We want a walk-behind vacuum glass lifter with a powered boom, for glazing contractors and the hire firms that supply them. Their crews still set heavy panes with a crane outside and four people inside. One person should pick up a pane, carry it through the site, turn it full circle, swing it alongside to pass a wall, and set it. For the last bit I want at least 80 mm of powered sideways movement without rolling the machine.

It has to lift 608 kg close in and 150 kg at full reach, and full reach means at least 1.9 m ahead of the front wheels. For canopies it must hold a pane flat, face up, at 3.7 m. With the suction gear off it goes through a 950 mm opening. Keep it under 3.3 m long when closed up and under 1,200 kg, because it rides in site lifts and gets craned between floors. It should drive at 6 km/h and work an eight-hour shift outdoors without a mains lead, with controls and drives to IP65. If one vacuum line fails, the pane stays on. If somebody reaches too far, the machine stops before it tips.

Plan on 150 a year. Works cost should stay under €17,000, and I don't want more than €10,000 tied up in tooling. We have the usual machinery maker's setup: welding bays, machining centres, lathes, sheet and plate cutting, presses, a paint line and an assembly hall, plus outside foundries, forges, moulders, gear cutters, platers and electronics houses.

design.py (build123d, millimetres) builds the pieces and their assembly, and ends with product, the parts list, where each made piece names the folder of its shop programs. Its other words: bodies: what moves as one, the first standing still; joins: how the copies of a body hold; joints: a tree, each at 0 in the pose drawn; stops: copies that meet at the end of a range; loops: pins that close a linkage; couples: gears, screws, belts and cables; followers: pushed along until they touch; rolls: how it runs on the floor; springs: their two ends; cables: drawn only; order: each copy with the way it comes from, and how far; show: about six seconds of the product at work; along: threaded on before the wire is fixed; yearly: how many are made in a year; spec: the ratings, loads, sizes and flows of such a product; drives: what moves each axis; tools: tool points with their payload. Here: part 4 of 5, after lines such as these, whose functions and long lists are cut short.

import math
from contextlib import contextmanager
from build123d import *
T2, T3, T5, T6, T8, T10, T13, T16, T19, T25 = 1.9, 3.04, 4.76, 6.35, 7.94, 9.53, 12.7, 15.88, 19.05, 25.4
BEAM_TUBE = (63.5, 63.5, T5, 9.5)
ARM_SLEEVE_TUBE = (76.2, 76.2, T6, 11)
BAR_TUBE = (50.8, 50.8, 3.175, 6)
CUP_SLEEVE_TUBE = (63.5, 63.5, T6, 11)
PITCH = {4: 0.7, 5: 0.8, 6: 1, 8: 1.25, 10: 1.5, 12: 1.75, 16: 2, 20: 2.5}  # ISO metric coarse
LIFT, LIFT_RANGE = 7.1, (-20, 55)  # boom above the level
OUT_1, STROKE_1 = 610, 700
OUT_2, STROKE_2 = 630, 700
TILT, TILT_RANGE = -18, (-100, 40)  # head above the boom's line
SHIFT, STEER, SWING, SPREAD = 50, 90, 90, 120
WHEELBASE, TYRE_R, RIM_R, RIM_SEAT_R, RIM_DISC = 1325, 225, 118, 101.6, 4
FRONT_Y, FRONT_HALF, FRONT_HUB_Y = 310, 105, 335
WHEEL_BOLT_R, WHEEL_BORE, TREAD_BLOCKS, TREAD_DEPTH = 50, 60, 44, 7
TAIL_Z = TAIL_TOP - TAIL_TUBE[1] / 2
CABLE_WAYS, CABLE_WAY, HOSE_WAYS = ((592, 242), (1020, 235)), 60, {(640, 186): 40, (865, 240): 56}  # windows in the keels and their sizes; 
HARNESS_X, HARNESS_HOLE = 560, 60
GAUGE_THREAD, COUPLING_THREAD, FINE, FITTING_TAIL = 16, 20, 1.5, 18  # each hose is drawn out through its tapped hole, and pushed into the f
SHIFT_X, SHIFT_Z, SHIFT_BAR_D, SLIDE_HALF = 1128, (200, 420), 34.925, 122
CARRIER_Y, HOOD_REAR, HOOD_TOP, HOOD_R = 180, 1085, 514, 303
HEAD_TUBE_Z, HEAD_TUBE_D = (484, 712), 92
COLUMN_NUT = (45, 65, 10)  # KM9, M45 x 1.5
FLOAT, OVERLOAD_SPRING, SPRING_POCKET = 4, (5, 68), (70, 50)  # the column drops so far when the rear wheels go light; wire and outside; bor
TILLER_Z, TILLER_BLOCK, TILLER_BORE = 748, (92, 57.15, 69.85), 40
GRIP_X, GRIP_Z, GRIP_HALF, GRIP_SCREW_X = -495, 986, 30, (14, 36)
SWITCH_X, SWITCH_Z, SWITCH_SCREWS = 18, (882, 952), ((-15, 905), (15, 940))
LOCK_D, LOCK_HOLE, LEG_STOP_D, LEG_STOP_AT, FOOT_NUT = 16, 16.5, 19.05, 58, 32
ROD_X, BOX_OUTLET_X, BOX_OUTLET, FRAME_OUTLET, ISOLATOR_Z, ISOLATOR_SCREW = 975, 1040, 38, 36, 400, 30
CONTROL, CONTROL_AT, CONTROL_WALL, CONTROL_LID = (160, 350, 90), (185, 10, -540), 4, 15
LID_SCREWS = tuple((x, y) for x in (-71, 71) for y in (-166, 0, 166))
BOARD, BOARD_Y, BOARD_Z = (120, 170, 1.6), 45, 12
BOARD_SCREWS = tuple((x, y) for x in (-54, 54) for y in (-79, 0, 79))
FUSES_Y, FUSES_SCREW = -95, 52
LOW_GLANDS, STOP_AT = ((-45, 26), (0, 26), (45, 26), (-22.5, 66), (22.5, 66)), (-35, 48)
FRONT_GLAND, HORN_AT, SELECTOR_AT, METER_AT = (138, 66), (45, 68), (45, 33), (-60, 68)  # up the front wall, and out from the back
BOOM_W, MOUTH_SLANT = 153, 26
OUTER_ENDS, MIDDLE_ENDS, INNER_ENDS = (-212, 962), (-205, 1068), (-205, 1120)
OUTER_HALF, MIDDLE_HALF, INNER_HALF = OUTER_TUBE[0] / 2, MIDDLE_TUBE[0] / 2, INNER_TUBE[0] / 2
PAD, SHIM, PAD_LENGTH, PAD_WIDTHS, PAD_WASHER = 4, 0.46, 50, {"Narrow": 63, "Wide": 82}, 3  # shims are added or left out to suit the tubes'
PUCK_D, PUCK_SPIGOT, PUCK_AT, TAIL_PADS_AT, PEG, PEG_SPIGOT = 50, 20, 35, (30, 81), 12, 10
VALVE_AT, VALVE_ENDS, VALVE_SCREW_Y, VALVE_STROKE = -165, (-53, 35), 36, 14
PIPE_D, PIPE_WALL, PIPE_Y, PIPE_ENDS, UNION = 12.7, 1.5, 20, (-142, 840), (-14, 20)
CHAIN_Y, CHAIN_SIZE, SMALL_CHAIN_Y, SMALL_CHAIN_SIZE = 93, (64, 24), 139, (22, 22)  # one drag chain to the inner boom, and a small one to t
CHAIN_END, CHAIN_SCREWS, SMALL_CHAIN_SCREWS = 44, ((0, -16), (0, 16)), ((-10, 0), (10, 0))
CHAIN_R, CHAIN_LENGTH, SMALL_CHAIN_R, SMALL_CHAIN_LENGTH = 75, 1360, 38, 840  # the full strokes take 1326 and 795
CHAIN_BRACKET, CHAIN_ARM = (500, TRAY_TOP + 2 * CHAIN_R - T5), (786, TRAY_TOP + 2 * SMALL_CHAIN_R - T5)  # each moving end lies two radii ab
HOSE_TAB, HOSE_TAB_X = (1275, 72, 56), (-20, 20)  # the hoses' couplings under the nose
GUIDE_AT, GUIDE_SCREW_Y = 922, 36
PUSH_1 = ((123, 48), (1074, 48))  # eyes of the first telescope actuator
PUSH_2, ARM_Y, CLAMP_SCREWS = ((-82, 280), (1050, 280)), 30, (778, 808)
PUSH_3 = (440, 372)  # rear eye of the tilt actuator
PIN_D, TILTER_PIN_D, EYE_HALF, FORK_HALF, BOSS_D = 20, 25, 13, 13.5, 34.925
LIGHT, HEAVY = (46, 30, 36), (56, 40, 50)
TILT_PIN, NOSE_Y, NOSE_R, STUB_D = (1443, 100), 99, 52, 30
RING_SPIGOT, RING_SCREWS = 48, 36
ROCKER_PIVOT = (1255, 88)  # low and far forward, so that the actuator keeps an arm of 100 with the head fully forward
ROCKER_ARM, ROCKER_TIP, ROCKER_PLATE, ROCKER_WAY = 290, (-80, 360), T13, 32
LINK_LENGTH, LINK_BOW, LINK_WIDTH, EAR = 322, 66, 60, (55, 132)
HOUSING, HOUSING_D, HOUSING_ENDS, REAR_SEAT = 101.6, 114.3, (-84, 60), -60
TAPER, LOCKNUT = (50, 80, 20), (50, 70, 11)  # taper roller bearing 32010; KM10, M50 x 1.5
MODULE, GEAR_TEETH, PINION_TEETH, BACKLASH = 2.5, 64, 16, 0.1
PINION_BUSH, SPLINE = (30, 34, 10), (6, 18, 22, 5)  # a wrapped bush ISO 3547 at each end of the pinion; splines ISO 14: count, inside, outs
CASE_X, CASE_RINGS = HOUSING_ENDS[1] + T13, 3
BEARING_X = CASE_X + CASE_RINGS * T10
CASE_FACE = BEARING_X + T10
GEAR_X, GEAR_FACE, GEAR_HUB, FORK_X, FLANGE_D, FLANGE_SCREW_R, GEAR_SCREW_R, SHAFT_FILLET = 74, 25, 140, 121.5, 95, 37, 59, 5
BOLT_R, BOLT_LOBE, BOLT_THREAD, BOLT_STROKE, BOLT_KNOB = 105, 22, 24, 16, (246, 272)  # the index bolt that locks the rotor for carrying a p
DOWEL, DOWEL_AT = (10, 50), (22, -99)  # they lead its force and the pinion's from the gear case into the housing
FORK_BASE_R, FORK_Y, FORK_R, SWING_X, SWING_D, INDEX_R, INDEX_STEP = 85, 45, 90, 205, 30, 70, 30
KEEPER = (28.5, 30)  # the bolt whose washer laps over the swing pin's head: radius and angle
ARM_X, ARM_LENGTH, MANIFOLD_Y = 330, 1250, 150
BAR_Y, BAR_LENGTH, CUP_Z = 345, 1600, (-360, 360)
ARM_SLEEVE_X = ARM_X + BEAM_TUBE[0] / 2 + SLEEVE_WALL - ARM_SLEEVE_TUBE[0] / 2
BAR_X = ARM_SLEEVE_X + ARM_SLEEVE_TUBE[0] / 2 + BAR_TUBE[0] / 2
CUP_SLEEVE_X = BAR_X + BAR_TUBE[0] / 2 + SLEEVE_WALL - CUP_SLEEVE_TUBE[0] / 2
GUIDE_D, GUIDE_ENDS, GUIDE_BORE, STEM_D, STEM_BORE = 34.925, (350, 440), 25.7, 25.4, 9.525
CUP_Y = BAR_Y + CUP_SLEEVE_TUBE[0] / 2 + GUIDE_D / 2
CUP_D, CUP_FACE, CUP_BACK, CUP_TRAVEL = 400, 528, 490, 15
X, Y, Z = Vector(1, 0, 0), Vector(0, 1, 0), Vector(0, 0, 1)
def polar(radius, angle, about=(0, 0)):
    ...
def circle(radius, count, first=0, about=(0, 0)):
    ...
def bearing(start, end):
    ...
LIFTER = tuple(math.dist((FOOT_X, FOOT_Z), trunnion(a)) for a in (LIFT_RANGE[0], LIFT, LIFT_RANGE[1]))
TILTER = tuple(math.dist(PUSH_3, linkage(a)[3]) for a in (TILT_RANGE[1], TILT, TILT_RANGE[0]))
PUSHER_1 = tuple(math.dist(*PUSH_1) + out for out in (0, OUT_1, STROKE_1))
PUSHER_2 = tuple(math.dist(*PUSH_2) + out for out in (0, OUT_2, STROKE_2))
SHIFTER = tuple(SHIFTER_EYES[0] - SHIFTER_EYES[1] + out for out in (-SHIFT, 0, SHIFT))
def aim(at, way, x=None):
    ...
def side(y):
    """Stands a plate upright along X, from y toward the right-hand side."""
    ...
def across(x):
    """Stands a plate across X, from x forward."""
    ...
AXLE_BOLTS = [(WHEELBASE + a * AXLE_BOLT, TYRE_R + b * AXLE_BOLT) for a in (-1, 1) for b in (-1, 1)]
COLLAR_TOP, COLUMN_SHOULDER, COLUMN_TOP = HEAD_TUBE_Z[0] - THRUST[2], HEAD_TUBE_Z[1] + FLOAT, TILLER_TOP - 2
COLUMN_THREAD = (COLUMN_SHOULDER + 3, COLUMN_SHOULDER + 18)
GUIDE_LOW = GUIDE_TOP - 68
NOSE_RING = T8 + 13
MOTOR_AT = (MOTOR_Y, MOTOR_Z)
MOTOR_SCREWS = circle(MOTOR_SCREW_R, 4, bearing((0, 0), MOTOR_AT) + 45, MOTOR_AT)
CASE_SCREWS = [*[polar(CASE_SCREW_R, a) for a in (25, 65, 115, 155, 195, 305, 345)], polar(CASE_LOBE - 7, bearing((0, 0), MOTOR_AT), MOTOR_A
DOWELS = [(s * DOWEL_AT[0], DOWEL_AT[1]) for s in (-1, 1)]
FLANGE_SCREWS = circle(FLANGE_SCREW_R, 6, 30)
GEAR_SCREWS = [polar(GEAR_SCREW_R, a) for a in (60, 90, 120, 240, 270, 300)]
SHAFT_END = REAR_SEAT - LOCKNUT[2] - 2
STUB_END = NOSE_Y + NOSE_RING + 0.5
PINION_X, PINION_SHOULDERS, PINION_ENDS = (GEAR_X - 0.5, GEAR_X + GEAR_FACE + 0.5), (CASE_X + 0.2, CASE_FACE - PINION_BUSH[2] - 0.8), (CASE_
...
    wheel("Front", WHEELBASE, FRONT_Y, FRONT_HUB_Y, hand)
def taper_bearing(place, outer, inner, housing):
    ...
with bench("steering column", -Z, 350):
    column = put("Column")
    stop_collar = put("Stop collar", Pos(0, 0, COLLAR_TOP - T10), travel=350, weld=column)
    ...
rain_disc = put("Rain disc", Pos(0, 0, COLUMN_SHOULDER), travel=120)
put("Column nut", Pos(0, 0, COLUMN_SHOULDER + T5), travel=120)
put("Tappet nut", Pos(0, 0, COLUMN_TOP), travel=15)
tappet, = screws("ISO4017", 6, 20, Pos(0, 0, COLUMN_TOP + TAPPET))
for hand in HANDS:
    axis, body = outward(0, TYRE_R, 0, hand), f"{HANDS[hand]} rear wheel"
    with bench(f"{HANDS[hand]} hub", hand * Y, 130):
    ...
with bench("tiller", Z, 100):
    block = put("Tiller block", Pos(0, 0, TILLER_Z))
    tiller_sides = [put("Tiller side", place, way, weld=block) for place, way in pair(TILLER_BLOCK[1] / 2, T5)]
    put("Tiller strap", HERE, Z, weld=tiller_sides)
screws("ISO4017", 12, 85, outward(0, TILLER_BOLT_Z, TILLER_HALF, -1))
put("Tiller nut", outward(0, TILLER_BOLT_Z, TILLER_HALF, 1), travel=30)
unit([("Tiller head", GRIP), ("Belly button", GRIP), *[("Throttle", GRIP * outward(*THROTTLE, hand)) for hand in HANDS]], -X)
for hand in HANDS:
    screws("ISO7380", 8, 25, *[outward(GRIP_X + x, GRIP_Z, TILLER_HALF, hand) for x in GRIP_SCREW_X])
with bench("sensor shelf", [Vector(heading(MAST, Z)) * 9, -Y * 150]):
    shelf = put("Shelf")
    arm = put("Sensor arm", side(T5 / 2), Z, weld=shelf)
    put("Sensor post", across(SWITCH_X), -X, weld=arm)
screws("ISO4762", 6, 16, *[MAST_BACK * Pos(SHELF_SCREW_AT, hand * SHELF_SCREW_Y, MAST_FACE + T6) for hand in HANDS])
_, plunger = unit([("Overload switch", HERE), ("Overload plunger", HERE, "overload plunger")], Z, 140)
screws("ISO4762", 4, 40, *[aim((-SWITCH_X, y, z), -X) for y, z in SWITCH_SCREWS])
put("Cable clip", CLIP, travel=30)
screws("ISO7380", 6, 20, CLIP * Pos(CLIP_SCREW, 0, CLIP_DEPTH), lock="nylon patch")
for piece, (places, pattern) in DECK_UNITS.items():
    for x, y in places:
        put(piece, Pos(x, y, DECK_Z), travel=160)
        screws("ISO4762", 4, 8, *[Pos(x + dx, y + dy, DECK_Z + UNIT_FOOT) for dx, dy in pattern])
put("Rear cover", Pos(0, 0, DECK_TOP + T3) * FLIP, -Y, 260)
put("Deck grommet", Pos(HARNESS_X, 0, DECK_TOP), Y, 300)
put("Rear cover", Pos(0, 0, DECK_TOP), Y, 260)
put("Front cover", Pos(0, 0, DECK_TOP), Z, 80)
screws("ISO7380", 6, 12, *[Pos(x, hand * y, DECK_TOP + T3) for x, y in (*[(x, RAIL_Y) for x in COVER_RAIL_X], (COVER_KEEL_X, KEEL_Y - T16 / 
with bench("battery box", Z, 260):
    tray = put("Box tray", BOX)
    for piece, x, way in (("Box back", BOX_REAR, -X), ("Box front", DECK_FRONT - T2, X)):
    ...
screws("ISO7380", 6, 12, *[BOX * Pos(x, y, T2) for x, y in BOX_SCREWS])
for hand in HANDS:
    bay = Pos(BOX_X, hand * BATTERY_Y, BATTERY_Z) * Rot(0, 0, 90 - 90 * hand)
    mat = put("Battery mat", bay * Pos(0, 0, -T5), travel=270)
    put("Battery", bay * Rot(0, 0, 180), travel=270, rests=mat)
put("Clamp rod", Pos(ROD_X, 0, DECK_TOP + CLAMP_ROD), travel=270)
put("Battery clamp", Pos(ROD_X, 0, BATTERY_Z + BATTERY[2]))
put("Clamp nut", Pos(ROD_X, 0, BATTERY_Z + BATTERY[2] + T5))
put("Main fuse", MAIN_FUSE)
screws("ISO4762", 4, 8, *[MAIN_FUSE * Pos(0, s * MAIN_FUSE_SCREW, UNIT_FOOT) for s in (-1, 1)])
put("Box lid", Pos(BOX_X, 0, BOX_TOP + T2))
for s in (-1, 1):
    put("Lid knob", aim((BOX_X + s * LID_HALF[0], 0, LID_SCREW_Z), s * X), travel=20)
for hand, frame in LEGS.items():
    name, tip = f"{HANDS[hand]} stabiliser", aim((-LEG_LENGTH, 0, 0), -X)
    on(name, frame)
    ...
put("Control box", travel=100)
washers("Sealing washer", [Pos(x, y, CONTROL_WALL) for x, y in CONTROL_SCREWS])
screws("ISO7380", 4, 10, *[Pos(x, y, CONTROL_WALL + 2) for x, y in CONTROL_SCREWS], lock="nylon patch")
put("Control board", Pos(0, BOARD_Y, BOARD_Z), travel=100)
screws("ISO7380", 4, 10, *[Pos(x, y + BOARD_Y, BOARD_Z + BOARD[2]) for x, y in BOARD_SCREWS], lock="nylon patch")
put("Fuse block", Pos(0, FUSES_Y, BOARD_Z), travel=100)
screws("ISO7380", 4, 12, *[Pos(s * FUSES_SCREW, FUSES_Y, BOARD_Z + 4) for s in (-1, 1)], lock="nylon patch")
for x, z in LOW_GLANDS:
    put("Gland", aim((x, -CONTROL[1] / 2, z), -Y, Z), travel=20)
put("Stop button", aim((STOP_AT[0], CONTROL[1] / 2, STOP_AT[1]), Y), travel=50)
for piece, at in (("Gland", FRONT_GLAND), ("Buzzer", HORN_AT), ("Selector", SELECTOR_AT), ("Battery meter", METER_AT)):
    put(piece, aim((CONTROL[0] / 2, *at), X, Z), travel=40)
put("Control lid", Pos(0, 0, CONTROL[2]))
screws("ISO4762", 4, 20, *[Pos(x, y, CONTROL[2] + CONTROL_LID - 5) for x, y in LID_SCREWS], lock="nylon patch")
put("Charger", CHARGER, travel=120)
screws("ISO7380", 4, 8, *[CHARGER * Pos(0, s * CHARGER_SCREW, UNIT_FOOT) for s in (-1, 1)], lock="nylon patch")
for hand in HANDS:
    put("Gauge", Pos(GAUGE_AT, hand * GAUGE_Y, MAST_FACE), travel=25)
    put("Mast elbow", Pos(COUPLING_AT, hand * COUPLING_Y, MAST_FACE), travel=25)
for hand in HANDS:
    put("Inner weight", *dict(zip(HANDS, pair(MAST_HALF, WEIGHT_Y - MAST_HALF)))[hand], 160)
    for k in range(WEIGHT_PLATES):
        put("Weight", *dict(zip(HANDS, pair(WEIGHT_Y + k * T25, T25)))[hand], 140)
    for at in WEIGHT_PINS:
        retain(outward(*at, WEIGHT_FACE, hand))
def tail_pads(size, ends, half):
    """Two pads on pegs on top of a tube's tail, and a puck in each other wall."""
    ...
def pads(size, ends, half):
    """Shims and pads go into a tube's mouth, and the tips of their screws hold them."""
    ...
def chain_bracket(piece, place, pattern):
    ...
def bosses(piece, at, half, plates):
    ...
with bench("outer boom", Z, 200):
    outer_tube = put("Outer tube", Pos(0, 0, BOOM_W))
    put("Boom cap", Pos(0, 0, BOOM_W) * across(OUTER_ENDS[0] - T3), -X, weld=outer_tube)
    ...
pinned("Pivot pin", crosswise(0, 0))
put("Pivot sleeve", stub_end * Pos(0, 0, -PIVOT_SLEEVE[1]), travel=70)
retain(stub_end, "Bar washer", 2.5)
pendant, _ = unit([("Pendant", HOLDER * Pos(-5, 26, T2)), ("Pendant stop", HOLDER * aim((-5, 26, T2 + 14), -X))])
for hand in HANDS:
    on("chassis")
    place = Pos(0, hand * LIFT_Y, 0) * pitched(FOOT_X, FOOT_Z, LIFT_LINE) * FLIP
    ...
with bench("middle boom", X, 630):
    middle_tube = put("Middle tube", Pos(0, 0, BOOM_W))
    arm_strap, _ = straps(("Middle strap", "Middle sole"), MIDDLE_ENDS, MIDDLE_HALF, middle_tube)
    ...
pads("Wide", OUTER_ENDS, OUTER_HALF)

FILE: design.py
with bench("inner boom", X, 715):
    inner_tube = put("Inner tube", Pos(0, 0, BOOM_W))
    bulkhead = put("Bulkhead", across(INNER_ENDS[1]), weld=inner_tube)
    horns = [put("Horn", place, way, weld=[inner_tube, bulkhead]) for place, way in pair(INNER_HALF, T10)]
    bosses("Tilter boss", PUSH_3, INNER_HALF, horns)
    bosses("Horn boss", PUSH_2[1], INNER_HALF, horns)
    put("Chain bracket", Pos(CHAIN_BRACKET[0], 0, CHAIN_BRACKET[1]), Y, weld=horns[1])
    rocker_lug = put("Rocker lug", side(T25 / 2), X, weld=bulkhead)
    nose_plates = [put("Nose plate", place, way, weld=bulkhead) for place, way in pair(NOSE_Y, T8)]
    put("Hose tab", Pos(*HOSE_TAB), -Z, weld=nose_plates[1])
    for hand in HANDS:
        axis = outward(*TILT_PIN, NOSE_Y, hand)
        nose_ring = put("Nose ring", axis, travel=20)
        screws("ISO7380", 6, 20, *[axis * Pos(*at, NOSE_RING) for at in circle(RING_SCREWS, 4, 45)])
        put("Medium bush", axis * Pos(0, 0, 0.4), travel=25, press=nose_ring)
    for x in HOSE_TAB_X:
        put("Hose coupling", Pos(*HOSE_TAB) * Pos(x, 0, 0) * FLIP, travel=25)
    chain_bracket("Chain end", Pos(CHAIN_BRACKET[0], CHAIN_Y, CHAIN_BRACKET[1] + T5), CHAIN_SCREWS)
    put("Small bush", crosswise(*ROCKER_PIVOT, 12.5), travel=30, press=rocker_lug)
    tail_pads("Narrow", INNER_ENDS, INNER_HALF)
on("middle boom", MIDDLE)
pads("Narrow", MIDDLE_ENDS, MIDDLE_HALF)
upper = unit(actuator("Upper", pitched(*PUSH_2[0], 0), PUSHER_2[1], "middle boom", "inner boom"), [-X * 604, Z * 200])
for hand in HANDS:
    screws("ISO7380", 10, 20, *[outward(x, PUSH_2[0][1], ARM_Y + T10, hand) for x in CLAMP_SCREWS])
on("inner boom", INNER)
pinned("Horn pin", crosswise(*PUSH_2[1]))
on("boom", BOOM)
lower = unit(actuator("Lower", pitched(*PUSH_1[0], 0) * FLIP, PUSHER_1[1], "boom", "middle boom"), -Z + X * 0.4, 120)
pinned("Cheek pin", crosswise(*PUSH_1[0]))
guide = Pos(GUIDE_AT - T19 / 2, 0, PUSH_1[0][1]) * across(0)
put("Actuator guide", guide, -Z, 80)
screws("ISO4762", 6, 75, *[Pos(GUIDE_AT, hand * GUIDE_SCREW_Y, PUSH_1[0][1] + GUIDE_LOW) * FLIP for hand in HANDS])
on("middle boom", MIDDLE)
pinned("Collar pin", crosswise(*PUSH_1[1]))

# Rockers, and the tilt housing with the rotator
on("rocker", INNER)
for place, way in pair(FORK_HALF, ROCKER_PLATE):
    put("Rocker", pitched(*ROCKER_PIVOT, ROCKER_TURN) * place, Z, 200)
pinned("Rocker pin", crosswise(*ROCKER_PIVOT))
on("tilt housing", HEAD)

with bench("head", X, 360):
    housing = put("Housing", AXIAL)
    for hand in HANDS:
        put("Housing boss", outward(0, 0, 0, hand), weld=housing)
    case_plate = put("Case plate", AXIAL * Pos(0, 0, HOUSING_ENDS[1]), weld=housing)
    for place, _ in pair(FORK_HALF, T10):
        put("Ear", place, Z, weld=housing)
    MOTOR = AXIAL * Pos(*MOTOR_AT, HOUSING_ENDS[1])
    PINION = AXIAL * Pos(*MOTOR_AT) * Rot(0, 0, bearing(MOTOR_AT, (0, 0)) + (bearing((0, 0), MOTOR_AT) * GEAR_TEETH - 180) % 360 / PINION_TEETH)
    put("Pinion bush", AXIAL * Pos(*MOTOR_AT, CASE_X - PINION_BUSH[2]), travel=15, press=case_plate)
    gearbox, _, spindle = unit([("Rotator gearbox", MOTOR), ("Rotator motor", MOTOR), ("Rotator spindle", PINION * Pos(0, 0, HOUSING_ENDS[1]), "pinion")], -X, 200)
    screws("ISO10642", 6, 25, *[AXIAL * Pos(*at, CASE_X) for at in MOTOR_SCREWS])
    on("pinion", HEAD)
    pinion = put("Pinion", PINION, travel=45)
    front_cone = taper_bearing(AXIAL * Pos(0, 0, HOUSING_ENDS[1] - TAPER[2]), "tilt housing", "rotor", housing)
    on("rotor", HEAD)
    put("Shaft spacer", AXIAL, travel=30)
    put("Rotor shaft", AXIAL, travel=160, press=front_cone)
    taper_bearing(AXIAL * Pos(0, 0, REAR_SEAT + TAPER[2]) * FLIP, "tilt housing", "rotor", housing)
    put("Lock nut", AXIAL * Pos(0, 0, REAR_SEAT) * FLIP, travel=30)
    gear = put("Gear", AXIAL, travel=60)
    on("tilt housing", HEAD)
    put("Housing cap", AXIAL * Pos(0, 0, HOUSING_ENDS[0]) * FLIP, travel=25, press=housing)
    for at in DOWELS:
        put("Case dowel", AXIAL * Pos(*at, HOUSING_ENDS[1] + 0.5), travel=20, press=case_plate)
    for k in range(CASE_RINGS):
        put("Case ring", AXIAL * Pos(0, 0, CASE_X + k * T10))
    with bench("bearing plate", X, 60):
        bearing_plate = put("Bearing plate", AXIAL * Pos(0, 0, BEARING_X))
        put("Pinion bush", AXIAL * Pos(*MOTOR_AT, CASE_FACE - PINION_BUSH[2]), -X, 15, press=bearing_plate)
    put("Case cover", AXIAL * Pos(0, 0, CASE_FACE))
    screws("ISO10642", 4, 50, *[AXIAL * Pos(*at, CASE_FACE + T3) for at in CASE_SCREWS])
    on("rotor", HEAD)
    put("V ring", AXIAL, travel=20)
    with bench("fork", X, 60):
        fork_base = put("Fork base", AXIAL * Pos(0, 0, FORK_X))
        forks = [put("Fork plate", Pos(SWING_X, 0, 0) * place, X, weld=fork_base) for place, _ in pair(FORK_Y, T13)]
    screws("ISO4762", 12, 40, *[AXIAL * Pos(*at, FORK_X + T16) for at in FLANGE_SCREWS])
    screws("ISO4762", 8, 35, *[AXIAL * Pos(*at, FORK_X + T16) for at in GEAR_SCREWS])
on("tilt housing", HEAD)
for hand in HANDS:
    put("Tilt stub", outward(0, 0, 0, hand), travel=80)
    retain(outward(0, 0, STUB_END, hand), length=90)

# Tilt linkage
on("link", INNER)
with bench("link", Z, 200):
    LINK = pitched(*LINK_REAR, bearing(LINK_REAR, LINK_FRONT))
    link = put("Link", LINK * side(T25 / 2))
    for x in (0, LINK_LENGTH):
        put("Small bush", LINK * crosswise(x, 0, 12.5), travel=30, press=link)
on("rocker", INNER)
pinned("Rocker pin", crosswise(*LINK_REAR))
on("tilt housing", INNER)
pinned("Link pin", crosswise(*LINK_FRONT))
on("inner boom", INNER)
tilter = unit(actuator("Tilt", pitched(*PUSH_3, bearing(PUSH_3, TILT_EYE)), TILTER[1], "tilter", "tilt rod"), Z, 120)
pinned("Tilter pin", crosswise(*PUSH_3))
on("rocker", INNER)
pinned("Rocker pin", crosswise(*TILT_EYE))

# Yoke
on("yoke", HEAD)
ARM = Pos(ARM_X, 0, 0) * Rot(0, 0, 90)
with bench("main arm", X, 160):
    main_arm = put("Main arm", ARM)
    swing_plates = [put("Swing plate", Pos(SWING_X, 0, 0) * place, way, ARM_LENGTH / 2, weld=main_arm) for place, way in pair(SWING_Y, T10)]
    swing_boss = put("Swing boss", crosswise(SWING_X, 0), travel=100, weld=swing_plates)
    bushed("Medium bush", 20, crosswise(SWING_X, 0), FORK_Y - 0.3, swing_boss)
    for hand in HANDS:
        top = ARM * Pos(hand * MANIFOLD_Y, 0, BEAM_TUBE[1] / 2)
        put("Manifold", top)
        screws("ISO4762", 4, 8, *[top * Pos(k * 32, 0, 4) for k in (-1, 1)])
on("rotor", HEAD)
pinned("Swing pin", crosswise(SWING_X, 0))
keeper = outward(*polar(*KEEPER, (SWING_X, 0)), FORK_Y + T13, -1)
put("Pad washer", keeper, travel=15)
put("Pin washer", keeper * Pos(0, 0, PAD_WASHER), travel=15)
screws("ISO4017", 8, 16, keeper * Pos(0, 0, PAD_WASHER + 2))
on("swing lock", HEAD)
SWING_LOCK = outward(SWING_X + INDEX_R, 0, FORK_Y + T13, 1)
swing_lock = put("Swing lock", SWING_LOCK, travel=140)
on("lock ball", HEAD)
lock_ball = put("Lock ball", SWING_LOCK * Pos(*BALL_AT), X, 10)  # it goes in with its pin, drawn back
on("rotor", HEAD)
index_bolt = unit([("Index body", AXIAL * Pos(BOLT_R, 0)), ("Index bolt", AXIAL * Pos(BOLT_R, 0), "rotation lock")], [X * 24, Y * 80])
cups = {}
for hand in HANDS:
    on("yoke", HEAD)
    y = hand * BAR_Y
    with bench(f"{HANDS[hand]} bar", hand * Y, 360):
        long_bar = put("Long bar", Pos(BAR_X, y, 0) * Rot(0, -90, 0))
        sleeve_name = put("Arm sleeve", aim((ARM_SLEEVE_X, y, 0), -X, Y), weld=long_bar)
        put("Sleeve weld nut", aim((ARM_SLEEVE_X - ARM_SLEEVE_TUBE[0] / 2, y, 0), -X), weld=sleeve_name)
    put("Star knob", aim((ARM_X - BEAM_TUBE[0] / 2 - 25, y, 0), -X), travel=36)
    put("Arm plug", aim((ARM_X, hand * ARM_LENGTH / 2, 0), hand * Y, X), travel=25, press=main_arm)
    for z in CUP_Z:
        end, axis = "lower" if z < 0 else "upper", Pos(0, hand * CUP_Y, z) * AXIAL
        name = f"{end} {HANDS[hand]} cup"
        on("yoke", HEAD)
        with bench(name, Z * math.copysign(1, z), BAR_LENGTH / 2 - abs(z) + 70):
            sleeve_name = put("Cup sleeve", aim((CUP_SLEEVE_X, y, z), -X, Z))
            stem_guide = put("Stem guide", axis, hand * Y, weld=sleeve_name)
            put("Sleeve weld nut", aim((CUP_SLEEVE_X - CUP_SLEEVE_TUBE[0] / 2, y, z), -X), weld=sleeve_name)
        put("Bar plug", aim((BAR_X, y, math.copysign(BAR_LENGTH / 2, z)), Z * math.copysign(1, z), X), travel=25, press=long_bar)
        on(name, HEAD)
        put("Stem", axis, travel=150)
        stem_washer = put("Stem washer", axis * Pos(0, 0, GUIDE_ENDS[0]) * FLIP, travel=40)
        put("Axle nut", axis * Pos(0, 0, GUIDE_ENDS[0] - 3) * FLIP, travel=40)
        put("Elbow", axis * Pos(0, 0, STEM_ENDS[0]) * FLIP * Rot(0, 0, math.copysign(90, z)), travel=20)
        on("yoke", HEAD)
        put("Star knob", aim((BAR_X - BAR_TUBE[0] / 2 - 25, y, z), -X), travel=36)
        spring = put("Cup spring", axis * Pos(0, 0, GUIDE_ENDS[1]), travel=70)
        on(name, HEAD)
        plate, _ = unit([("Cup plate", axis), ("Cup seal", axis)])
        ORDER.append({"put": [seat("Cup cover", axis)], "in_place": "opened"})  # its elastic hem is stretched over the rim, and it comes off for work
        cups[name] = (hand * CUP_Y, z, stem_guide, stem_washer, spring, plate)


def copies(piece):
    shape = screw(*SCREWS[piece]) if piece in SCREWS else globals()["make_" + piece.lower().replace(" ", "_")]()
    return [shape.moved(place) for place in PLACES[piece]]


if __name__ == "__main__":
    assembly = Compound(children=[
        *copies("Floor"),  # Floor
        *copies("Mast"),  # Mast
        *copies("Mast cap"),  # Mast cap
        *copies("Pivot boss"),  # Pivot boss
        *copies("Keel"),  # Keel
        *copies("Slide tube"),  # Slide tube
        *copies("Tail"),  # Tail
        *copies("Tail plate"),  # Tail plate
        *copies("Head tube"),  # Head tube
        *copies("Steering stop"),  # Steering stop
        *copies("Weight pin"),  # Weight pin
        *copies("Corner rail"),  # Corner rail
        *copies("Right rail"),  # Right rail
        *copies("Right front plate"),  # Right front plate
        *copies("Leg lug"),  # Leg lug
        *copies("Lower leg lug"),  # Lower leg lug
        *copies("Leg stop"),  # Leg stop
        *copies("Left rail"),  # Left rail
        *copies("Left front plate"),  # Left front plate
        *copies("Foot beam"),  # Foot beam
        *copies("Beam cap"),  # Beam cap
        *copies("Foot lug"),  # Foot lug
        *copies("Chassis lug"),  # Chassis lug
        *copies("Control bracket"),  # Control bracket
        *copies("Large bush"),  # Large bush
        *copies("Bar wiper"),  # Bar wiper
        *copies("Column bush"),  # Column bush
        *copies("Column wiper"),  # Column wiper
        *copies("Drive grommet"),  # Drive grommet
        *copies("Keel grommet"),  # Keel grommet
        *copies("Shift bar"),  # Shift bar
        *copies("Carrier side"),  # Carrier side
        *copies("Mudguard"),  # Mudguard
        *copies("Carrier lug"),  # Carrier lug
        *copies("Bar washer"),  # Bar washer
        *copies("Button screw M10x20, thread lock"),  # Button screw M10x20, thread lock
        *copies("Shift drive"),  # Shift drive
        *copies("Shift cap"),  # Shift cap
        *copies("Shift tube"),  # Shift tube
        *copies("Shift rod"),  # Shift rod
        *copies("Link pin"),  # Link pin
        *copies("Pin washer"),  # Pin washer
        *copies("Button screw M8x16, thread lock"),  # Button screw M8x16, thread lock
        *copies("Transaxle"),  # Transaxle
        *copies("Half shaft"),  # Half shaft
        *copies("Hexagon bolt M10x25, thread lock"),  # Hexagon bolt M10x25, thread lock
        *copies("Hood"),  # Hood
        *copies("Button screw M6x12, thread lock"),  # Button screw M6x12, thread lock
        *copies("Front rim"),  # Front rim
        *copies("Front tyre"),  # Front tyre
        *copies("Hexagon bolt M12x20, thread lock"),  # Hexagon bolt M12x20, thread lock
        *copies("Column"),  # Column
        *copies("Stop collar"),  # Stop collar
        *copies("Rear axle"),  # Rear axle
        *copies("Thrust washer"),  # Thrust washer
        *copies("Overload spring"),  # Overload spring
        *copies("Rain disc"),  # Rain disc
        *copies("Column nut"),  # Column nut
        *copies("Tappet nut"),  # Tappet nut
        *copies("Hexagon bolt M6x20, thread lock"),  # Hexagon bolt M6x20, thread lock
        *copies("Hub"),  # Hub
        *copies("Ball outer"),  # Ball outer
        *copies("Ball inner"),  # Ball inner
        *copies("Hub spacer"),  # Hub spacer
        *copies("Axle washer"),  # Axle washer
        *copies("Axle nut"),  # Axle nut
        *copies("Rear rim"),  # Rear rim
        *copies("Rear tyre"),  # Rear tyre
        *copies("Tiller block"),  # Tiller block
        *copies("Tiller side"),  # Tiller side
        *copies("Tiller strap"),  # Tiller strap
        *copies("Hexagon bolt M12x85, thread lock"),  # Hexagon bolt M12x85, thread lock
        *copies("Tiller nut"),  # Tiller nut
        *copies("Tiller head"),  # Tiller head
        *copies("Belly button"),  # Belly button
        *copies("Throttle"),  # Throttle
        *copies("Button screw M8x25, thread lock"),  # Button screw M8x25, thread lock
        *copies("Shelf"),  # Shelf
        *copies("Sensor arm"),  # Sensor arm
        *copies("Sensor post"),  # Sensor post
        *copies("Cap screw M6x16, thread lock"),  # Cap screw M6x16, thread lock
        *copies("Overload switch"),  # Overload switch
        *copies("Overload plunger"),  # Overload plunger
        *copies("Cap screw M4x40, thread lock"),  # Cap screw M4x40, thread lock
        *copies("Cable clip"),  # Cable clip
        *copies("Button screw M6x20, nylon patch"),  # Button screw M6x20, nylon patch
        *copies("Vacuum pump"),  # Vacuum pump
        *copies("Cap screw M4x8, thread lock"),  # Cap screw M4x8, thread lock
        *copies("Vacuum valve"),  # Vacuum valve
        *copies("Reservoir"),  # Reservoir
        *copies("Traction inverter"),  # Traction inverter
        *copies("Contactor"),  # Contactor
        *copies("Rear cover"),  # Rear cover
        *copies("Deck grommet"),  # Deck grommet
        *copies("Front cover"),  # Front cover
        *copies("Box tray"),  # Box tray
        *copies("Box back"),  # Box back
        *copies("Box front"),  # Box front
        *copies("Rod weld nut"),  # Rod weld nut
        *copies("Battery frame"),  # Battery frame
        *copies("Small weld nut"),  # Small weld nut
        *copies("Box grommet"),  # Box grommet
        *copies("Frame grommet"),  # Frame grommet
        *copies("Isolator"),  # Isolator
        *copies("Button screw M6x10, thread lock"),  # Button screw M6x10, thread lock
        *copies("Receiver"),  # Receiver
        *copies("Button screw M6x12, nylon patch"),  # Button screw M6x12, nylon patch
        *copies("Battery mat"),  # Battery mat
        *copies("Battery"),  # Battery
        *copies("Clamp rod"),  # Clamp rod
        *copies("Battery clamp"),  # Battery clamp
        *copies("Clamp nut"),  # Clamp nut
        *copies("Main fuse"),  # Main fuse
        *copies("Box lid"),  # Box lid
        *copies("Lid knob"),  # Lid knob
        *copies("Leg"),  # Leg
        *copies("Leg boss"),  # Leg boss
        *copies("Foot nut"),  # Foot nut
        *copies("Roller axle"),  # Roller axle
        *copies("Small bush"),  # Small bush
        *copies("Roller"),  # Roller
        *copies("End washer"),  # End washer
        *copies("Foot spindle"),  # Foot spindle
        *copies("Foot knob"),  # Foot knob
        *copies("Knob pin"),  # Knob pin
        *copies("Leg pin"),  # Leg pin
        *copies("Leg lock"),  # Leg lock
        *copies("Control box"),  # Control box
        *copies("Sealing washer"),  # Sealing washer
        *copies("Button screw M4x10, nylon patch"),  # Button screw M4x10, nylon patch
        *copies("Control board"),  # Control board
        *copies("Fuse block"),  # Fuse block
        *copies("Button screw M4x12, nylon patch"),  # Button screw M4x12, nylon patch
        *copies("Gland"),  # Gland
        *copies("Stop button"),  # Stop button
        *copies("Buzzer"),  # Buzzer
        *copies("Selector"),  # Selector
        *copies("Battery meter"),  # Battery meter
        *copies("Control lid"),  # Control lid
        *copies("Cap screw M4x20, nylon patch"),  # Cap screw M4x20, nylon patch
        *copies("Charger"),  # Charger
        *copies("Button screw M4x8, nylon patch"),  # Button screw M4x8, nylon patch
        *copies("Gauge"),  # Gauge
        *copies("Mast elbow"),  # Mast elbow
        *copies("Inner weight"),  # Inner weight
        *copies("Weight"),  # Weight
        *copies("Outer tube"),  # Outer tube
        *copies("Boom cap"),  # Boom cap
        *copies("Cheek"),  # Cheek
        *copies("Cheek boss"),  # Cheek boss
        *copies("Saddle"),  # Saddle
        *copies("Saddle side"),  # Saddle side
        *copies("Trunnion"),  # Trunnion
        *copies("Outer strap"),  # Outer strap
        *copies("Guide strap"),  # Guide strap
        *copies("Outer collar"),  # Outer collar
        *copies("Valve pad"),  # Valve pad
        *copies("Lifting eye"),  # Lifting eye
        *copies("Tray foot"),  # Tray foot
        *copies("Pipe"),  # Pipe
        *copies("Union"),  # Union
        *copies("Chain tray"),  # Chain tray
        *copies("Holder stub"),  # Holder stub
        *copies("Pendant holder"),  # Pendant holder
        *copies("Hand valve"),  # Hand valve
        *copies("Valve lever"),  # Valve lever
        *copies("Cap screw M6x10, thread lock"),  # Cap screw M6x10, thread lock
        *copies("Elbow"),  # Elbow
        *copies("Chain end"),  # Chain end
        *copies("Countersunk screw M6x12, thread lock"),  # Countersunk screw M6x12, thread lock
        *copies("Small chain end"),  # Small chain end
        *copies("Pivot pin"),  # Pivot pin
        *copies("Pivot sleeve"),  # Pivot sleeve
        *copies("Pendant"),  # Pendant
        *copies("Pendant stop"),  # Pendant stop
        *copies("Lift drive"),  # Lift drive
        *copies("Lift cap"),  # Lift cap
        *copies("Lift tube"),  # Lift tube
        *copies("Lift rod"),  # Lift rod
        *copies("Lashing plate"),  # Lashing plate
        *copies("Trunnion washer"),  # Trunnion washer
        *copies("Hexagon bolt M12x30, thread lock"),  # Hexagon bolt M12x30, thread lock
        *copies("Bolt cap"),  # Bolt cap
        *copies("Middle tube"),  # Middle tube
        *copies("Middle strap"),  # Middle strap
        *copies("Middle sole"),  # Middle sole
        *copies("Middle collar"),  # Middle collar
        *copies("Collar boss"),  # Collar boss
        *copies("Actuator arm"),  # Actuator arm
        *copies("Chain arm"),  # Chain arm
        *copies("Peg"),  # Peg
        *copies("Wide shim"),  # Wide shim
        *copies("Wide pad"),  # Wide pad
        *copies("Puck shim"),  # Puck shim
        *copies("Puck"),  # Puck
        *copies("Side shim"),  # Side shim
        *copies("Side pad"),  # Side pad
        *copies("Pad washer"),  # Pad washer
        *copies("Button screw M8x20, thread lock"),  # Button screw M8x20, thread lock
        *copies("Sole washer"),  # Sole washer
        *copies("Sole screw"),  # Sole screw
        *copies("Inner tube"),  # Inner tube
        *copies("Bulkhead"),  # Bulkhead
        *copies("Horn"),  # Horn
        *copies("Tilter boss"),  # Tilter boss
        *copies("Horn boss"),  # Horn boss
        *copies("Chain bracket"),  # Chain bracket
        *copies("Rocker lug"),  # Rocker lug
        *copies("Nose plate"),  # Nose plate
        *copies("Hose tab"),  # Hose tab
        *copies("Nose ring"),  # Nose ring
        *copies("Button screw M6x20, thread lock"),  # Button screw M6x20, thread lock
        *copies("Medium bush"),  # Medium bush
        *copies("Hose coupling"),  # Hose coupling
        *copies("Narrow shim"),  # Narrow shim
        *copies("Narrow pad"),  # Narrow pad
        *copies("Upper drive"),  # Upper drive
        *copies("Upper cap"),  # Upper cap
        *copies("Upper tube"),  # Upper tube
        *copies("Upper rod"),  # Upper rod
        *copies("Horn pin"),  # Horn pin
        *copies("Lower drive"),  # Lower drive
        *copies("Lower cap"),  # Lower cap
        *copies("Lower tube"),  # Lower tube
        *copies("Lower rod"),  # Lower rod
        *copies("Cheek pin"),  # Cheek pin
        *copies("Actuator guide"),  # Actuator guide
        *copies("Cap screw M6x75, thread lock"),  # Cap screw M6x75, thread lock
        *copies("Collar pin"),  # Collar pin
        *copies("Rocker"),  # Rocker
        *copies("Rocker pin"),  # Rocker pin
        *copies("Housing"),  # Housing
        *copies("Housing boss"),  # Housing boss
        *copies("Case plate"),  # Case plate
        *copies("Ear"),  # Ear
        *copies("Pinion bush"),  # Pinion bush
        *copies("Rotator gearbox"),  # Rotator gearbox
        *copies("Rotator motor"),  # Rotator motor
        *copies("Rotator spindle"),  # Rotator spindle
        *copies("Countersunk screw M6x25, thread lock"),  # Countersunk screw M6x25, thread lock
        *copies("Pinion"),  # Pinion
        *copies("Taper cup"),  # Taper cup
        *copies("Taper cone"),  # Taper cone
        *copies("Shaft spacer"),  # Shaft spacer
        *copies("Rotor shaft"),  # Rotor shaft
        *copies("Lock nut"),  # Lock nut
        *copies("Gear"),  # Gear
        *copies("Housing cap"),  # Housing cap
        *copies("Case dowel"),  # Case dowel
        *copies("Case ring"),  # Case ring
        *copies("Bearing plate"),  # Bearing plate
        *copies("Case cover"),  # Case cover
        *copies("Countersunk screw M4x50, thread lock"),  # Countersunk screw M4x50, thread lock
        *copies("V ring"),  # V ring
        *copies("Fork base"),  # Fork base
        *copies("Fork plate"),  # Fork plate
        *copies("Cap screw M12x40, thread lock"),  # Cap screw M12x40, thread lock
        *copies("Cap screw M8x35, thread lock"),  # Cap screw M8x35, thread lock
        *copies("Tilt stub"),  # Tilt stub
        *copies("Button screw M10x90, thread lock"),  # Button screw M10x90, thread lock
        *copies("Link"),  # Link
        *copies("Tilt drive"),  # Tilt drive
        *copies("Tilt cap"),  # Tilt cap
        *copies("Tilt tube"),  # Tilt tube
        *copies("Tilt rod"),  # Tilt rod
        *copies("Tilter pin"),  # Tilter pin
        *copies("Main arm"),  # Main arm
        *copies("Swing plate"),  # Swing plate
        *copies("Swing boss"),  # Swing boss
        *copies("Manifold"),  # Manifold
        *copies("Swing pin"),  # Swing pin
        *copies("Hexagon bolt M8x16, thread lock"),  # Hexagon bolt M8x16, thread lock
        *copies("Swing lock"),  # Swing lock
        *copies("Lock ball"),  # Lock ball
        *copies("Index body"),  # Index body
        *copies("Index bolt"),  # Index bolt
        *copies("Long bar"),  # Long bar
        *copies("Arm sleeve"),  # Arm sleeve
        *copies("Sleeve weld nut"),  # Sleeve weld nut
        *copies("Star knob"),  # Star knob
        *copies("Arm plug"),  # Arm plug
        *copies("Cup sleeve"),  # Cup sleeve
        *copies("Stem guide"),  # Stem guide
        *copies("Bar plug"),  # Bar plug
        *copies("Stem"),  # Stem
        *copies("Stem washer"),  # Stem washer
        *copies("Cup spring"),  # Cup spring
        *copies("Cup plate"),  # Cup plate
        *copies("Cup seal"),  # Cup seal
        *copies("Cup cover"),  # Cup cover
    ])

# ---------------------------------------------------------------- the product

ORANGE, RED, ZINC, BLACK, BRIGHT = "#ee6a0c paint", "#a3141a paint", "zinc steel", "black plastic", "chrome"
S355, S235, ALLOY = "structural steel S355", "mild steel S235", "alloy steel 42CrMo4"
MADE = {
    (S355, ORANGE): "Floor, Keel, Mast, Mast cap, Pivot boss, Slide tube, Tail, Tail plate, Head tube, Steering stop, Weight pin, Left rail, Right rail, Corner rail, Left front plate, Right front plate, Foot beam, Beam cap, Foot lug, "
                    "Chassis lug, Leg lug, Lower leg lug, Leg stop, Carrier side, Carrier lug, Column, Stop collar, Rear axle, Tiller block, Leg, Leg boss, Foot nut, Roller axle, Outer tube, Middle tube, "
                    "Inner tube, Boom cap, Cheek, Cheek boss, Collar boss, Horn boss, Tilter boss, Saddle side, Trunnion, Outer collar, Middle collar, Outer strap, Guide strap, Middle strap, Middle sole, Lifting eye, "
                    "Valve pad, Actuator arm, Horn, Bulkhead, Nose plate, Nose ring, Rocker lug, Pivot sleeve",
    (S235, ORANGE): "Control bracket, Rear cover, Front cover, Box tray, Box front, Box back, Battery frame, Box lid, Mudguard, Hood, Tiller side, Tiller strap, Shelf, Sensor arm, Sensor post, Saddle, "
                    "Tray foot, Pipe, Chain tray, Pendant holder, Holder stub, Chain bracket, Chain arm, Hose tab",
    (S235, RED): "Weight, Inner weight",
    (S235, ZINC): "End washer, Axle washer, Battery clamp, Actuator guide, Case cover, Hub spacer, Rain disc",
    (S355, ZINC): "Hub, Lashing plate, Trunnion washer, Case ring, Bearing plate, Shaft spacer, Rocker, Link, Housing, Housing boss, Ear, Case plate, Fork base, Fork plate, Swing plate, Swing boss, Main arm, Cup sleeve, Stem guide",
    (S355, "#aaa688 zinc"): "Long bar, Arm sleeve",
    (ALLOY, ZINC): "Link pin, Rocker pin, Horn pin, Collar pin, Cheek pin, Leg pin, Pivot pin, Swing pin, Tilter pin, Tilt stub, Stem",
    (ALLOY, "blackened steel"): "Rotor shaft, Gear, Pinion",
    ("hardened shaft steel", BRIGHT): "Shift bar",
    ("acetal (POM)", "white plastic"): "Roller, Side pad, Narrow pad, Wide pad, Puck, Peg",
    ("rubber EPDM", "black rubber"): "Battery mat",
    ("stainless steel 304", "stainless steel"): "Cup spring, Overload spring, Side shim, Narrow shim, Wide shim, Puck shim",
    ("FR4", "green"): "Control board",
}
PIECES = {name: {"folder": name.lower().replace(" ", "_"), "material": material, "finish": finish} for (material, finish), names in MADE.items() for name in names.split(", ")}
PIECES.update({name: {"bought": f"{kind} M{d}x{length}", "finish": "#c4c7c9 zinc flake"} for name, (kind, d, length) in SCREWS.items()})
PIECES.update({name: {"bought": size} for name, size in {
    "Stem washer": "ISO7089 M20", "Axle nut": "ISO7040 M20", "Tiller nut": "ISO7040 M12", "Clamp nut": "ISO7040 M8", "Tappet nut": "ISO4032 M6", "Case dowel": f"ISO2338 {DOWEL[0]}x{DOWEL[1]}", "Clamp rod": f"ROD M8x{CLAMP_ROD}"}.items()})
PIECES["Knob pin"] = {"bought": "ISO2338 4x26", "finish": "stainless steel"}  # its hole is drilled through the bought knob and foot on fitting


def thread(male, d, start, end, pitch=None):
    return {"male": male, "d": d, "pitch": pitch or PITCH[d], "from": list(start), "to": list(end)}


def along_z(male, d, start, end, *points, pitch=None):
    return [thread(male, d, (*at, start), (*at, end), pitch) for at in points or [(0, 0)]]


def buy(sold_as, *parts):
    """A bought unit and its parts, each (piece, finish, material, grams) and its threads."""
    for name, finish, material, grams, *threads in parts:
        PIECES[name] = {"bought": sold_as, "finish": finish, "material": material, "grams": grams, **({"threads": threads[0]} if threads else {})}


ALU, STEEL, GREY = "aluminium", "steel", "#cfd2cf plastic"
# Each size of actuator is rated by its ball screw: 20 x 5 bears 15 kN, and 32 x 10 bears 25 kN; the shift actuator has the smaller motor
for name, kind, kN, speed, amps, lengths in (("Lift", HEAVY, 25, 7, 16, LIFTER), ("Lower", LIGHT, 15, 10, 13, PUSHER_1), ("Upper", LIGHT, 15, 10, 13, PUSHER_2), ("Tilt", HEAVY, 25, 7, 16, TILTER), ("Shift", LIGHT, 6, 8, 5, SHIFTER)):
    clamp = [thread(False, 10, (x - PUSH_2[0][0], s * ARM_Y, 0), (x - PUSH_2[0][0], s * 19, 0)) for x in CLAMP_SCREWS for s in (-1, 1)]
    ball_screw, drive_grams, tube_grams, rod_grams = ("32 x 10", 4800, 7.8, 3.4) if kind == HEAVY else ("20 x 5", 2200 if name == "Shift" else 4200, 3.6, 2.2)  # tube with screw, and rod: a millimetre
    buy(f"linear ball screw actuator 24 V {amps} A, screw {ball_screw}, {kN} kN, {speed} mm/s, stroke {lengths[2] - lengths[0]:.0f}, {'side mounting 4 x M10' if name == 'Upper' else 'rear eye with a load cell true to 1%' if name == 'Lift' else 'rear eye'}, "
        "with built-in CAN driver, enable and extend inputs, holding brake, manual override, end switches and Hall encoder, IP66",
        (name + " drive", "#1c1c1e plastic", ALU, drive_grams), (name + " cap", "#1c1c1e plastic", ALU, 60), (name + " tube", "anodised aluminium", ALU, round(tube_grams * lengths[0]), *([clamp] if name == "Upper" else [])),
        (name + " rod", BRIGHT, "stainless steel", round(rod_grams * lengths[0])))
for end, size, rating, grams in (("Front", "18x8.50-8", "for 1200 kg at 6 km/h", 5600), ("Rear", "18x7.00-8", "6 PR", 4600)):
    buy(f"wheel {size}, turf tyre {rating} on a steel rim, 4 x 100", (end + " rim", "#a9acae paint", STEEL, grams * 0.55), (end + " tyre", "black rubber", "rubber", grams))
buy("transaxle, 160 N m at the wheels, with AC motor 24 V 1200 W, reducer 40:1, differential, encoder and spring brake",
    ("Transaxle", "dark grey paint", ALU, 27000, [t for s in (-1, 1) for t in along_z(False, 10, s * CARRIER_Y, s * (CARRIER_Y - 12), *[(x - WHEELBASE, z - TYRE_R) for x, z in AXLE_BOLTS])]),
    ("Half shaft", ZINC, STEEL, 2400, along_z(False, 12, FRONT_HUB_Y, FRONT_HUB_Y - 14, *circle(WHEEL_BOLT_R, 4, 45))))
buy("servo motor 24 V 150 W with planetary gearhead 500:1, 130 N m, 200 N m peak, splined shaft ISO 14 6 x 18 x 22, built-in CAN driver with enable input, brake 0.5 N m and absolute multiturn encoder, IP65",
    ("Rotator gearbox", ZINC, STEEL, 2600, along_z(False, 6, 0, -14, *GEARHEAD_SCREWS)), ("Rotator motor", "black paint", STEEL, 2300), ("Rotator spindle", STEEL, STEEL, 170))
buy("taper roller bearing 32010 X, 50 x 80 x 20", ("Taper cup", STEEL, STEEL, 110), ("Taper cone", STEEL, STEEL, 260))
buy("ball bearing 6205-2RS, 25 x 52 x 15, sealed on both sides", ("Ball outer", STEEL, STEEL, 90), ("Ball inner", STEEL, STEEL, 40))
buy("sealing end cap 80 x 10, NBR on steel", ("Housing cap", "black rubber", "rubber NBR", 45))
buy("V-ring VL-140, NBR", ("V ring", "black rubber", "rubber NBR", 12))
buy("index bolt 16 mm, hardened, long body M24 x 2, with a detent at each end of its stroke",
    ("Index body", ZINC, STEEL, 250, along_z(True, BOLT_THREAD, BOLT_NOSE, FORK_X + T16, pitch=2)), ("Index bolt", BLACK, STEEL, 250))
buy("bearing lock nut KM9, M45 x 1.5, self-locking", ("Column nut", ZINC, STEEL, 120, along_z(False, COLUMN_NUT[0], 0, COLUMN_NUT[2], pitch=FINE)))
buy("bearing lock nut KM10, M50 x 1.5, self-locking", ("Lock nut", ZINC, STEEL, 140, along_z(False, 50, 0, LOCKNUT[2], pitch=1.5)))
for name, size, grams in (("Small bush", "20 x 23 x 25", 20), ("Pinion bush", "30 x 34 x 10", 16), ("Medium bush", "30 x 34 x 20", 32), ("Large bush", "35 x 39 x 30", 55), ("Column bush", "50 x 55 x 40", 125)):
    buy(f"wrapped plain bush ISO 3547, {size}, PTFE lined", (name, "bronze", "bronze", grams))
for name, size, grams in (("Pin washer", "8.4 x 24 x 2", 6), ("Bar washer", "10.5 x 30 x 2.5", 12), ("Pad washer", "8.4 x 18 x 3", 5)):
    buy(f"large washer {size}", (name, ZINC, STEEL, grams))

buy("protective cap for an M12 hexagon head", ("Bolt cap", BLACK, "HDPE", 4))
buy("small washer ISO 7092, 13 x 20 x 2", ("Sole washer", ZINC, STEEL, 3))
buy("hexagon screw M12 x 20, nylon", ("Sole screw", "white plastic", "PA6", 6, along_z(True, PEG, 0, -20)))
buy("thrust washer 50 x 78 x 2, PTFE lined", ("Thrust washer", "bronze", "bronze", 40))
buy("wiper ring 50 x 60 x 7, NBR in a steel case", ("Column wiper", "black rubber", "rubber NBR", 15))
buy("wiper ring 35 x 45 x 7, NBR in a steel case", ("Bar wiper", "black rubber", "rubber NBR", 10))
buy(f"drag chain 64 x 24, radius {CHAIN_R}, {CHAIN_LENGTH} mm between its end brackets", ("Chain end", BLACK, "PA6-GF30", 22))
buy(f"drag chain 22 x 22, radius {SMALL_CHAIN_R}, {SMALL_CHAIN_LENGTH} mm between its end brackets", ("Small chain end", BLACK, "PA6-GF30", 10))
buy("bonded sealing washer 4.3 x 10 x 2, EPDM on steel", ("Sealing washer", ZINC, STEEL, 1))
for name, d, height, grams in (("Small weld nut", 6, 5, 2), ("Rod weld nut", 8, 6.5, 5), ("Sleeve weld nut", 12, 10, 14)):
    buy(f"weld nut DIN 929 M{d}", (name, ZINC if d == 12 else ORANGE, S235, grams, along_z(False, d, 0, height)))
buy("star knob screw DIN 6336, M12 x 25, with a dog point 8.5 x 6", ("Star knob", BLACK, STEEL, 80, along_z(True, 12, 0, -25)))
buy("star knob screw DIN 6336, M6 x 12", ("Lid knob", BLACK, STEEL, 12, along_z(True, 6, 0, -12)))
buy("star knob DIN 6336, M20", ("Foot knob", BLACK, "PA6-GF30", 70, along_z(False, 20, 0, 20)))
buy("levelling foot M20 x 220, plate 60", ("Foot spindle", ZINC, STEEL, 750, along_z(True, 20, FOOT_SPINDLE[1], FOOT_SPINDLE[0])))
buy("ball lock pin 16 x 70", ("Leg lock", ZINC, "stainless steel", 150))
buy("ball lock pin 16 x 130", ("Swing lock", ZINC, "stainless steel", 245), ("Lock ball", ZINC, "stainless steel", 0.5))
buy("tiller head 24 V with proportional throttles and belly button switch, IP65",
    ("Tiller head", "#25272b plastic", "PA6-GF30", 1700, [thread(False, 8, (x, -TILLER_BLOCK[1] / 2, 0), (x, TILLER_BLOCK[1] / 2, 0)) for x in GRIP_SCREW_X]),
    ("Belly button", "#c0281e plastic", "PA6", 70), ("Throttle", "#ee6a0c plastic", "PA6", 20))
buy("safety limit switch 24 V 2 A with a sprung plunger, IP67", ("Overload switch", BLACK, "PBT-GF30", 130), ("Overload plunger", "stainless steel", "stainless steel", 25))
buy("triple cable clip for 5 and 7 mm", ("Cable clip", BLACK, "PA6", 12))
buy("AGM deep-cycle battery 12 V 105 Ah", ("Battery", "dark grey plastic", "PP", 31000))
buy("two-pole battery isolator switch 24 V 250 A with key", ("Isolator", BLACK, "PA6-GF30", 190, along_z(False, 6, 0, 8, (0, -ISOLATOR_SCREW), (0, ISOLATOR_SCREW))))
buy("diaphragm vacuum pump 24 V 48 W, 32 l/min, -0.8 bar", ("Vacuum pump", ALU, ALU, 2000))
buy("vacuum valve block with filter, check valve and two vacuum switches 24 V, which close at -0.7 bar for the pump and at -0.6 bar for the alarm", ("Vacuum valve", ALU, ALU, 450))
buy("vacuum reservoir 0.7 l", ("Reservoir", "black paint", STEEL, 900))
buy("AC traction inverter 24 V 150 A with brake output and enable input, IP65", ("Traction inverter", BLACK, ALU, 1100))
buy("sealed main contactor 24 V 250 A, coil 12 W", ("Contactor", BLACK, "PA6-GF30", 450))
buy("twin fuse holder with strip fuses 32 V, 250 A and 30 A", ("Main fuse", BLACK, "PA6-GF30", 110))
buy("blade fuse block 32 V, ten ways in three banks, with minus bar and bus terminals", ("Fuse block", BLACK, "PA6-GF30", 160))
buy("enclosure 350 x 160 x 105, IP65",
    ("Control box", GREY, "PC", 1150, along_z(False, 4, CONTROL[2], CONTROL[2] - 14, *LID_SCREWS) + along_z(False, 4, BOARD_Z, 2, *[(x, y + BOARD_Y) for x, y in BOARD_SCREWS], (-FUSES_SCREW, FUSES_Y), (FUSES_SCREW, FUSES_Y))
     + [thread(False, d, (x, s * CONTROL[1] / 2, z), (x, s * (CONTROL[1] / 2 - CONTROL_WALL), z), 1.5) for d, s, (x, z) in (*[(32, -1, at) for at in LOW_GLANDS], (22, 1, STOP_AT))]
     + [thread(False, d, (CONTROL[0] / 2, *at), (CONTROL[0] / 2 - CONTROL_WALL, *at), 1.5) for d, at in ((32, FRONT_GLAND), (22, HORN_AT), (22, SELECTOR_AT), (22, METER_AT))]),
    ("Control lid", GREY, "PC", 380))
buy("cable gland M32 x 1.5 with multiple insert", ("Gland", "grey plastic", "PA6", 25, along_z(True, 32, 0, -9, pitch=1.5)))
buy("emergency stop button 22 mm, 24 V, two break contacts", ("Stop button", "#c0281e plastic", "PA6", 60, along_z(True, 22, 0, -12, pitch=1.5)))
buy("alarm buzzer with lamp 22 mm, 24 V 1 W, with a back-up cell that sounds it if its supply fails", ("Buzzer", "yellow plastic", "PC", 25, along_z(True, 22, 0, -12, pitch=1.5)))
buy("selector switch 22 mm, 24 V, two positions", ("Selector", BLACK, "PA6", 35, along_z(True, 22, 0, -12, pitch=1.5)))
buy("battery meter 22 mm, 24 V", ("Battery meter", BLACK, "PA6", 30, along_z(True, 22, 0, -12, pitch=1.5)))
buy("battery charger 24 V 14 A, class II, with a fused mains inlet and a drive inhibit contact, sealed, IP65", ("Charger", "#1d4f9c plastic", "PC", 1900))
buy("radio remote receiver 24 V 3 W, IP65", ("Receiver", BLACK, "PC", 260))
buy("control pendant 24 V, twelve buttons and an emergency stop with two break contacts, with magnet", ("Pendant", "dark grey plastic", "PA6-GF30", 300), ("Pendant stop", "#c0281e plastic", "PA6", 15))
buy("vacuum gauge 50 mm, bulkhead M16 x 1.5 with a push-in socket for 6 mm hose", ("Gauge", BLACK, "brass", 105, along_z(True, GAUGE_THREAD, 0, -FITTING_TAIL, pitch=FINE)))
buy("swivel bulkhead elbow M20 x 1.5 for 10 mm hose, push-in socket and quick coupling", ("Mast elbow", "nickel", "brass", 120, along_z(True, COUPLING_THREAD, 0, -FITTING_TAIL, pitch=FINE)))
buy("bulkhead quick coupling M16 x 1.5 for 10 mm hose, with a push-in socket", ("Hose coupling", "nickel", "brass", 60, along_z(True, GAUGE_THREAD, 0, -FITTING_TAIL, pitch=FINE)))
buy("push-in elbow M12 for 10 mm hose", ("Elbow", "nickel", "brass", 35, along_z(True, 12, 0, -10)))
buy("twin 3/2 slide valve 1/2 inch, which joins the cups to the vacuum or vents them, with a safety latch and two vacuum switches 24 V on the cups' side",
    ("Hand valve", "nickel", "brass", 900, [thread(False, 12, (VALVE_ENDS[0], s * PIPE_Y, VALVE_PORT), (VALVE_ENDS[0] + 13, s * PIPE_Y, VALVE_PORT)) for s in (-1, 1)]), ("Valve lever", BLACK, STEEL, 35))
buy("push-in reducing union, 1/2 inch pipe to 10 mm hose", ("Union", "nickel", "brass", 35))
buy("vacuum manifold with three quick couplings for 10 mm hose", ("Manifold", "brass", "brass", 280))
buy(f"suction cup 400 mm, M{CUP_THREAD} x {FINE}", ("Cup plate", ALU, ALU, 3400, along_z(False, CUP_THREAD, CUP_BACK, STEM_ENDS[1] + 1, pitch=FINE)), ("Cup seal", "black rubber", "rubber", 850))
buy("cloth cover for a 400 mm suction cup, with an elastic hem", ("Cup cover", "black rubber", "fabric", 150))
buy("ribbed tube plug 63.5 square", ("Arm plug", BLACK, "HDPE", 25))
buy("ribbed tube plug 50.8 square", ("Bar plug", "grey plastic", "HDPE", 16))
buy(f"cable grommet {HARNESS_HOLE}", ("Deck grommet", "black rubber", "rubber", 10))
buy(f"cable grommet {BOX_OUTLET}", ("Box grommet", "black rubber", "rubber", 5))
buy(f"cable grommet {FRAME_OUTLET} for 5 mm plate", ("Frame grommet", "black rubber", "rubber", 5))
buy(f"cable grommet {CABLE_WAY} for thick plate", ("Keel grommet", "black rubber", "rubber", 16))
buy(f"cable grommet {BOX_OUTLET} for thick plate", ("Drive grommet", "black rubber", "rubber", 8))
PIECES["Foot nut"]["threads"] = along_z(False, 20, -FOOT_NUT, FOOT_NUT)
PIECES["Column"]["threads"] = along_z(True, COLUMN_NUT[0], COLUMN_THREAD[1], COLUMN_THREAD[0], pitch=FINE) + along_z(False, 6, COLUMN_TOP, COLUMN_TOP - 16)
PIECES["Rotor shaft"]["threads"] = along_z(True, 50, SHAFT_END, REAR_SEAT + 3, pitch=1.5)


def joint(name, kind, carrier, moves, frame, at, axis, span=None, **words):
    return {"name": name, "type": kind, "on": carrier, "moves": moves, "at": point(frame, *at), "axis": heading(frame, axis), **({"range": span if isinstance(span, dict) else list(span)} if span else {}), **words}


def from_pose(span, pose):
    return [round(end - pose, 3) for end in span]


def flat(at, y=0):
    return at[0], y, at[1]


SWING_FREE = 135  # the lock pin, pulled right out
SIDEWAYS = {"rotation": -90, "rotation lock": BOLT_STROKE}  # the swing pin stands upright, and the bolt holds the rotor
UNLOCKED = {**SIDEWAYS, "lock ball": BALL_TRAVEL}
JOINTS = [
    joint("steering", "turn-slide", "chassis", "steering", HERE, (0, 0, TAIL_Z), Z, {"slide": [-FLOAT, 0], "turn": [-STEER, STEER]}, holds_by="hand"),
    joint("overload plunger", "slide", "chassis", "overload plunger", HERE, (0, 0, SWITCH_Z[0]), Z, (-FLOAT, 0)),
    joint("hand valve", "slide", "boom", "valve lever", BOOM * VALVE, (0, 0, 35), -X, (0, VALVE_STROKE), holds_by=hand_valve),
    joint("side shift", "slide", "chassis", "carrier", HERE, (SHIFT_X, 0, SHIFT_Z[0]), Y, (-SHIFT, SHIFT)),
    joint("lift", "hinge", "chassis", "boom", BOOM, (0, 0, 0), -Y, from_pose(LIFT_RANGE, LIFT)),
    joint("telescope 1", "slide", "boom", "middle boom", BOOM, (OUTER_ENDS[1], 0, BOOM_W), X, from_pose((0, STROKE_1), OUT_1)),
    joint("telescope 2", "slide", "middle boom", "inner boom", MIDDLE, (MIDDLE_ENDS[1], 0, BOOM_W), X, from_pose((0, STROKE_2), OUT_2)),
    joint("tilt", "hinge", "inner boom", "tilt housing", HEAD, (0, 0, 0), -Y, from_pose(TILT_RANGE, TILT)),
    joint("rotation", "hinge", "tilt housing", "rotor", HEAD, (0, 0, 0), X, (-180, 180)),
    joint("pinion", "hinge", "tilt housing", "pinion", HEAD, (PINION_X[0], *MOTOR_AT), X),
    joint("rotation lock", "slide", "rotor", "rotation lock", HEAD, (FORK_X, BOLT_R, 0), -X, (0, BOLT_STROKE), after={"rotation": SIDEWAYS["rotation"]}, holds_by=index_bolt),
    joint("lock ball", "slide", "swing lock", "lock ball", HEAD * SWING_LOCK, BALL_AT, -X, (0, BALL_TRAVEL), holds_by=[lock_ball, swing_lock]),
    joint("swing lock", "slide", "rotor", "swing lock", HEAD, (SWING_X + INDEX_R, 0, 0), Y, (0, SWING_FREE), after=UNLOCKED, comes_out=True, holds_by=[lock_ball, forks[0]]),
    joint("swing", "hinge", "rotor", "yoke", HEAD, (SWING_X, 0, 0), -Y, (-SWING, SWING), after={**UNLOCKED, "swing lock": SWING_FREE}, holds_by=[swing_lock, swing_plates[0]]),
    joint("rocker", "hinge", "inner boom", "rocker", INNER, flat(ROCKER_PIVOT), -Y),
    joint("link", "hinge", "rocker", "link", INNER, flat(LINK_REAR), -Y),
    joint("tilter", "hinge", "inner boom", "tilter", INNER, flat(PUSH_3), -Y),
    joint("tilt rod", "slide", "tilter", "tilt rod", INNER, flat(TILT_EYE), (Vector(flat(TILT_EYE)) - Vector(flat(PUSH_3))).normalized(), from_pose(TILTER[::2], TILTER[1])),
]
LOOPS = [{"between": ["link", "tilt housing"], "at": point(INNER, *flat(LINK_FRONT)), "axis": [0, 1, 0]}, {"between": ["tilt rod", "rocker"], "at": point(INNER, *flat(TILT_EYE)), "axis": [0, 1, 0]}]
STOPS = [*[{"joint": "steering.turn", "at": s * STEER, "between": [stop_collar, steering_stop]} for s in (-1, 1)],
         {"joint": "steering.slide", "at": 0, "between": [thrust_washer, head_tube]}, {"joint": "steering.slide", "at": -FLOAT, "between": [rain_disc, head_tube]}]
SPRINGS = [{"copy": overload_spring, "from": ["steering", [0, 0, HEAD_TUBE_Z[0]]], "to": ["chassis", [0, 0, HEAD_TUBE_Z[0] + SPRING_POCKET[1]]]}]
FOOT_TURNS = [360 * way / PITCH[20] for way in (FOOT_SPINDLE[0] + FOOT_NUT, FOOT_SPINDLE[1] - 20 - FOOT_NUT)]
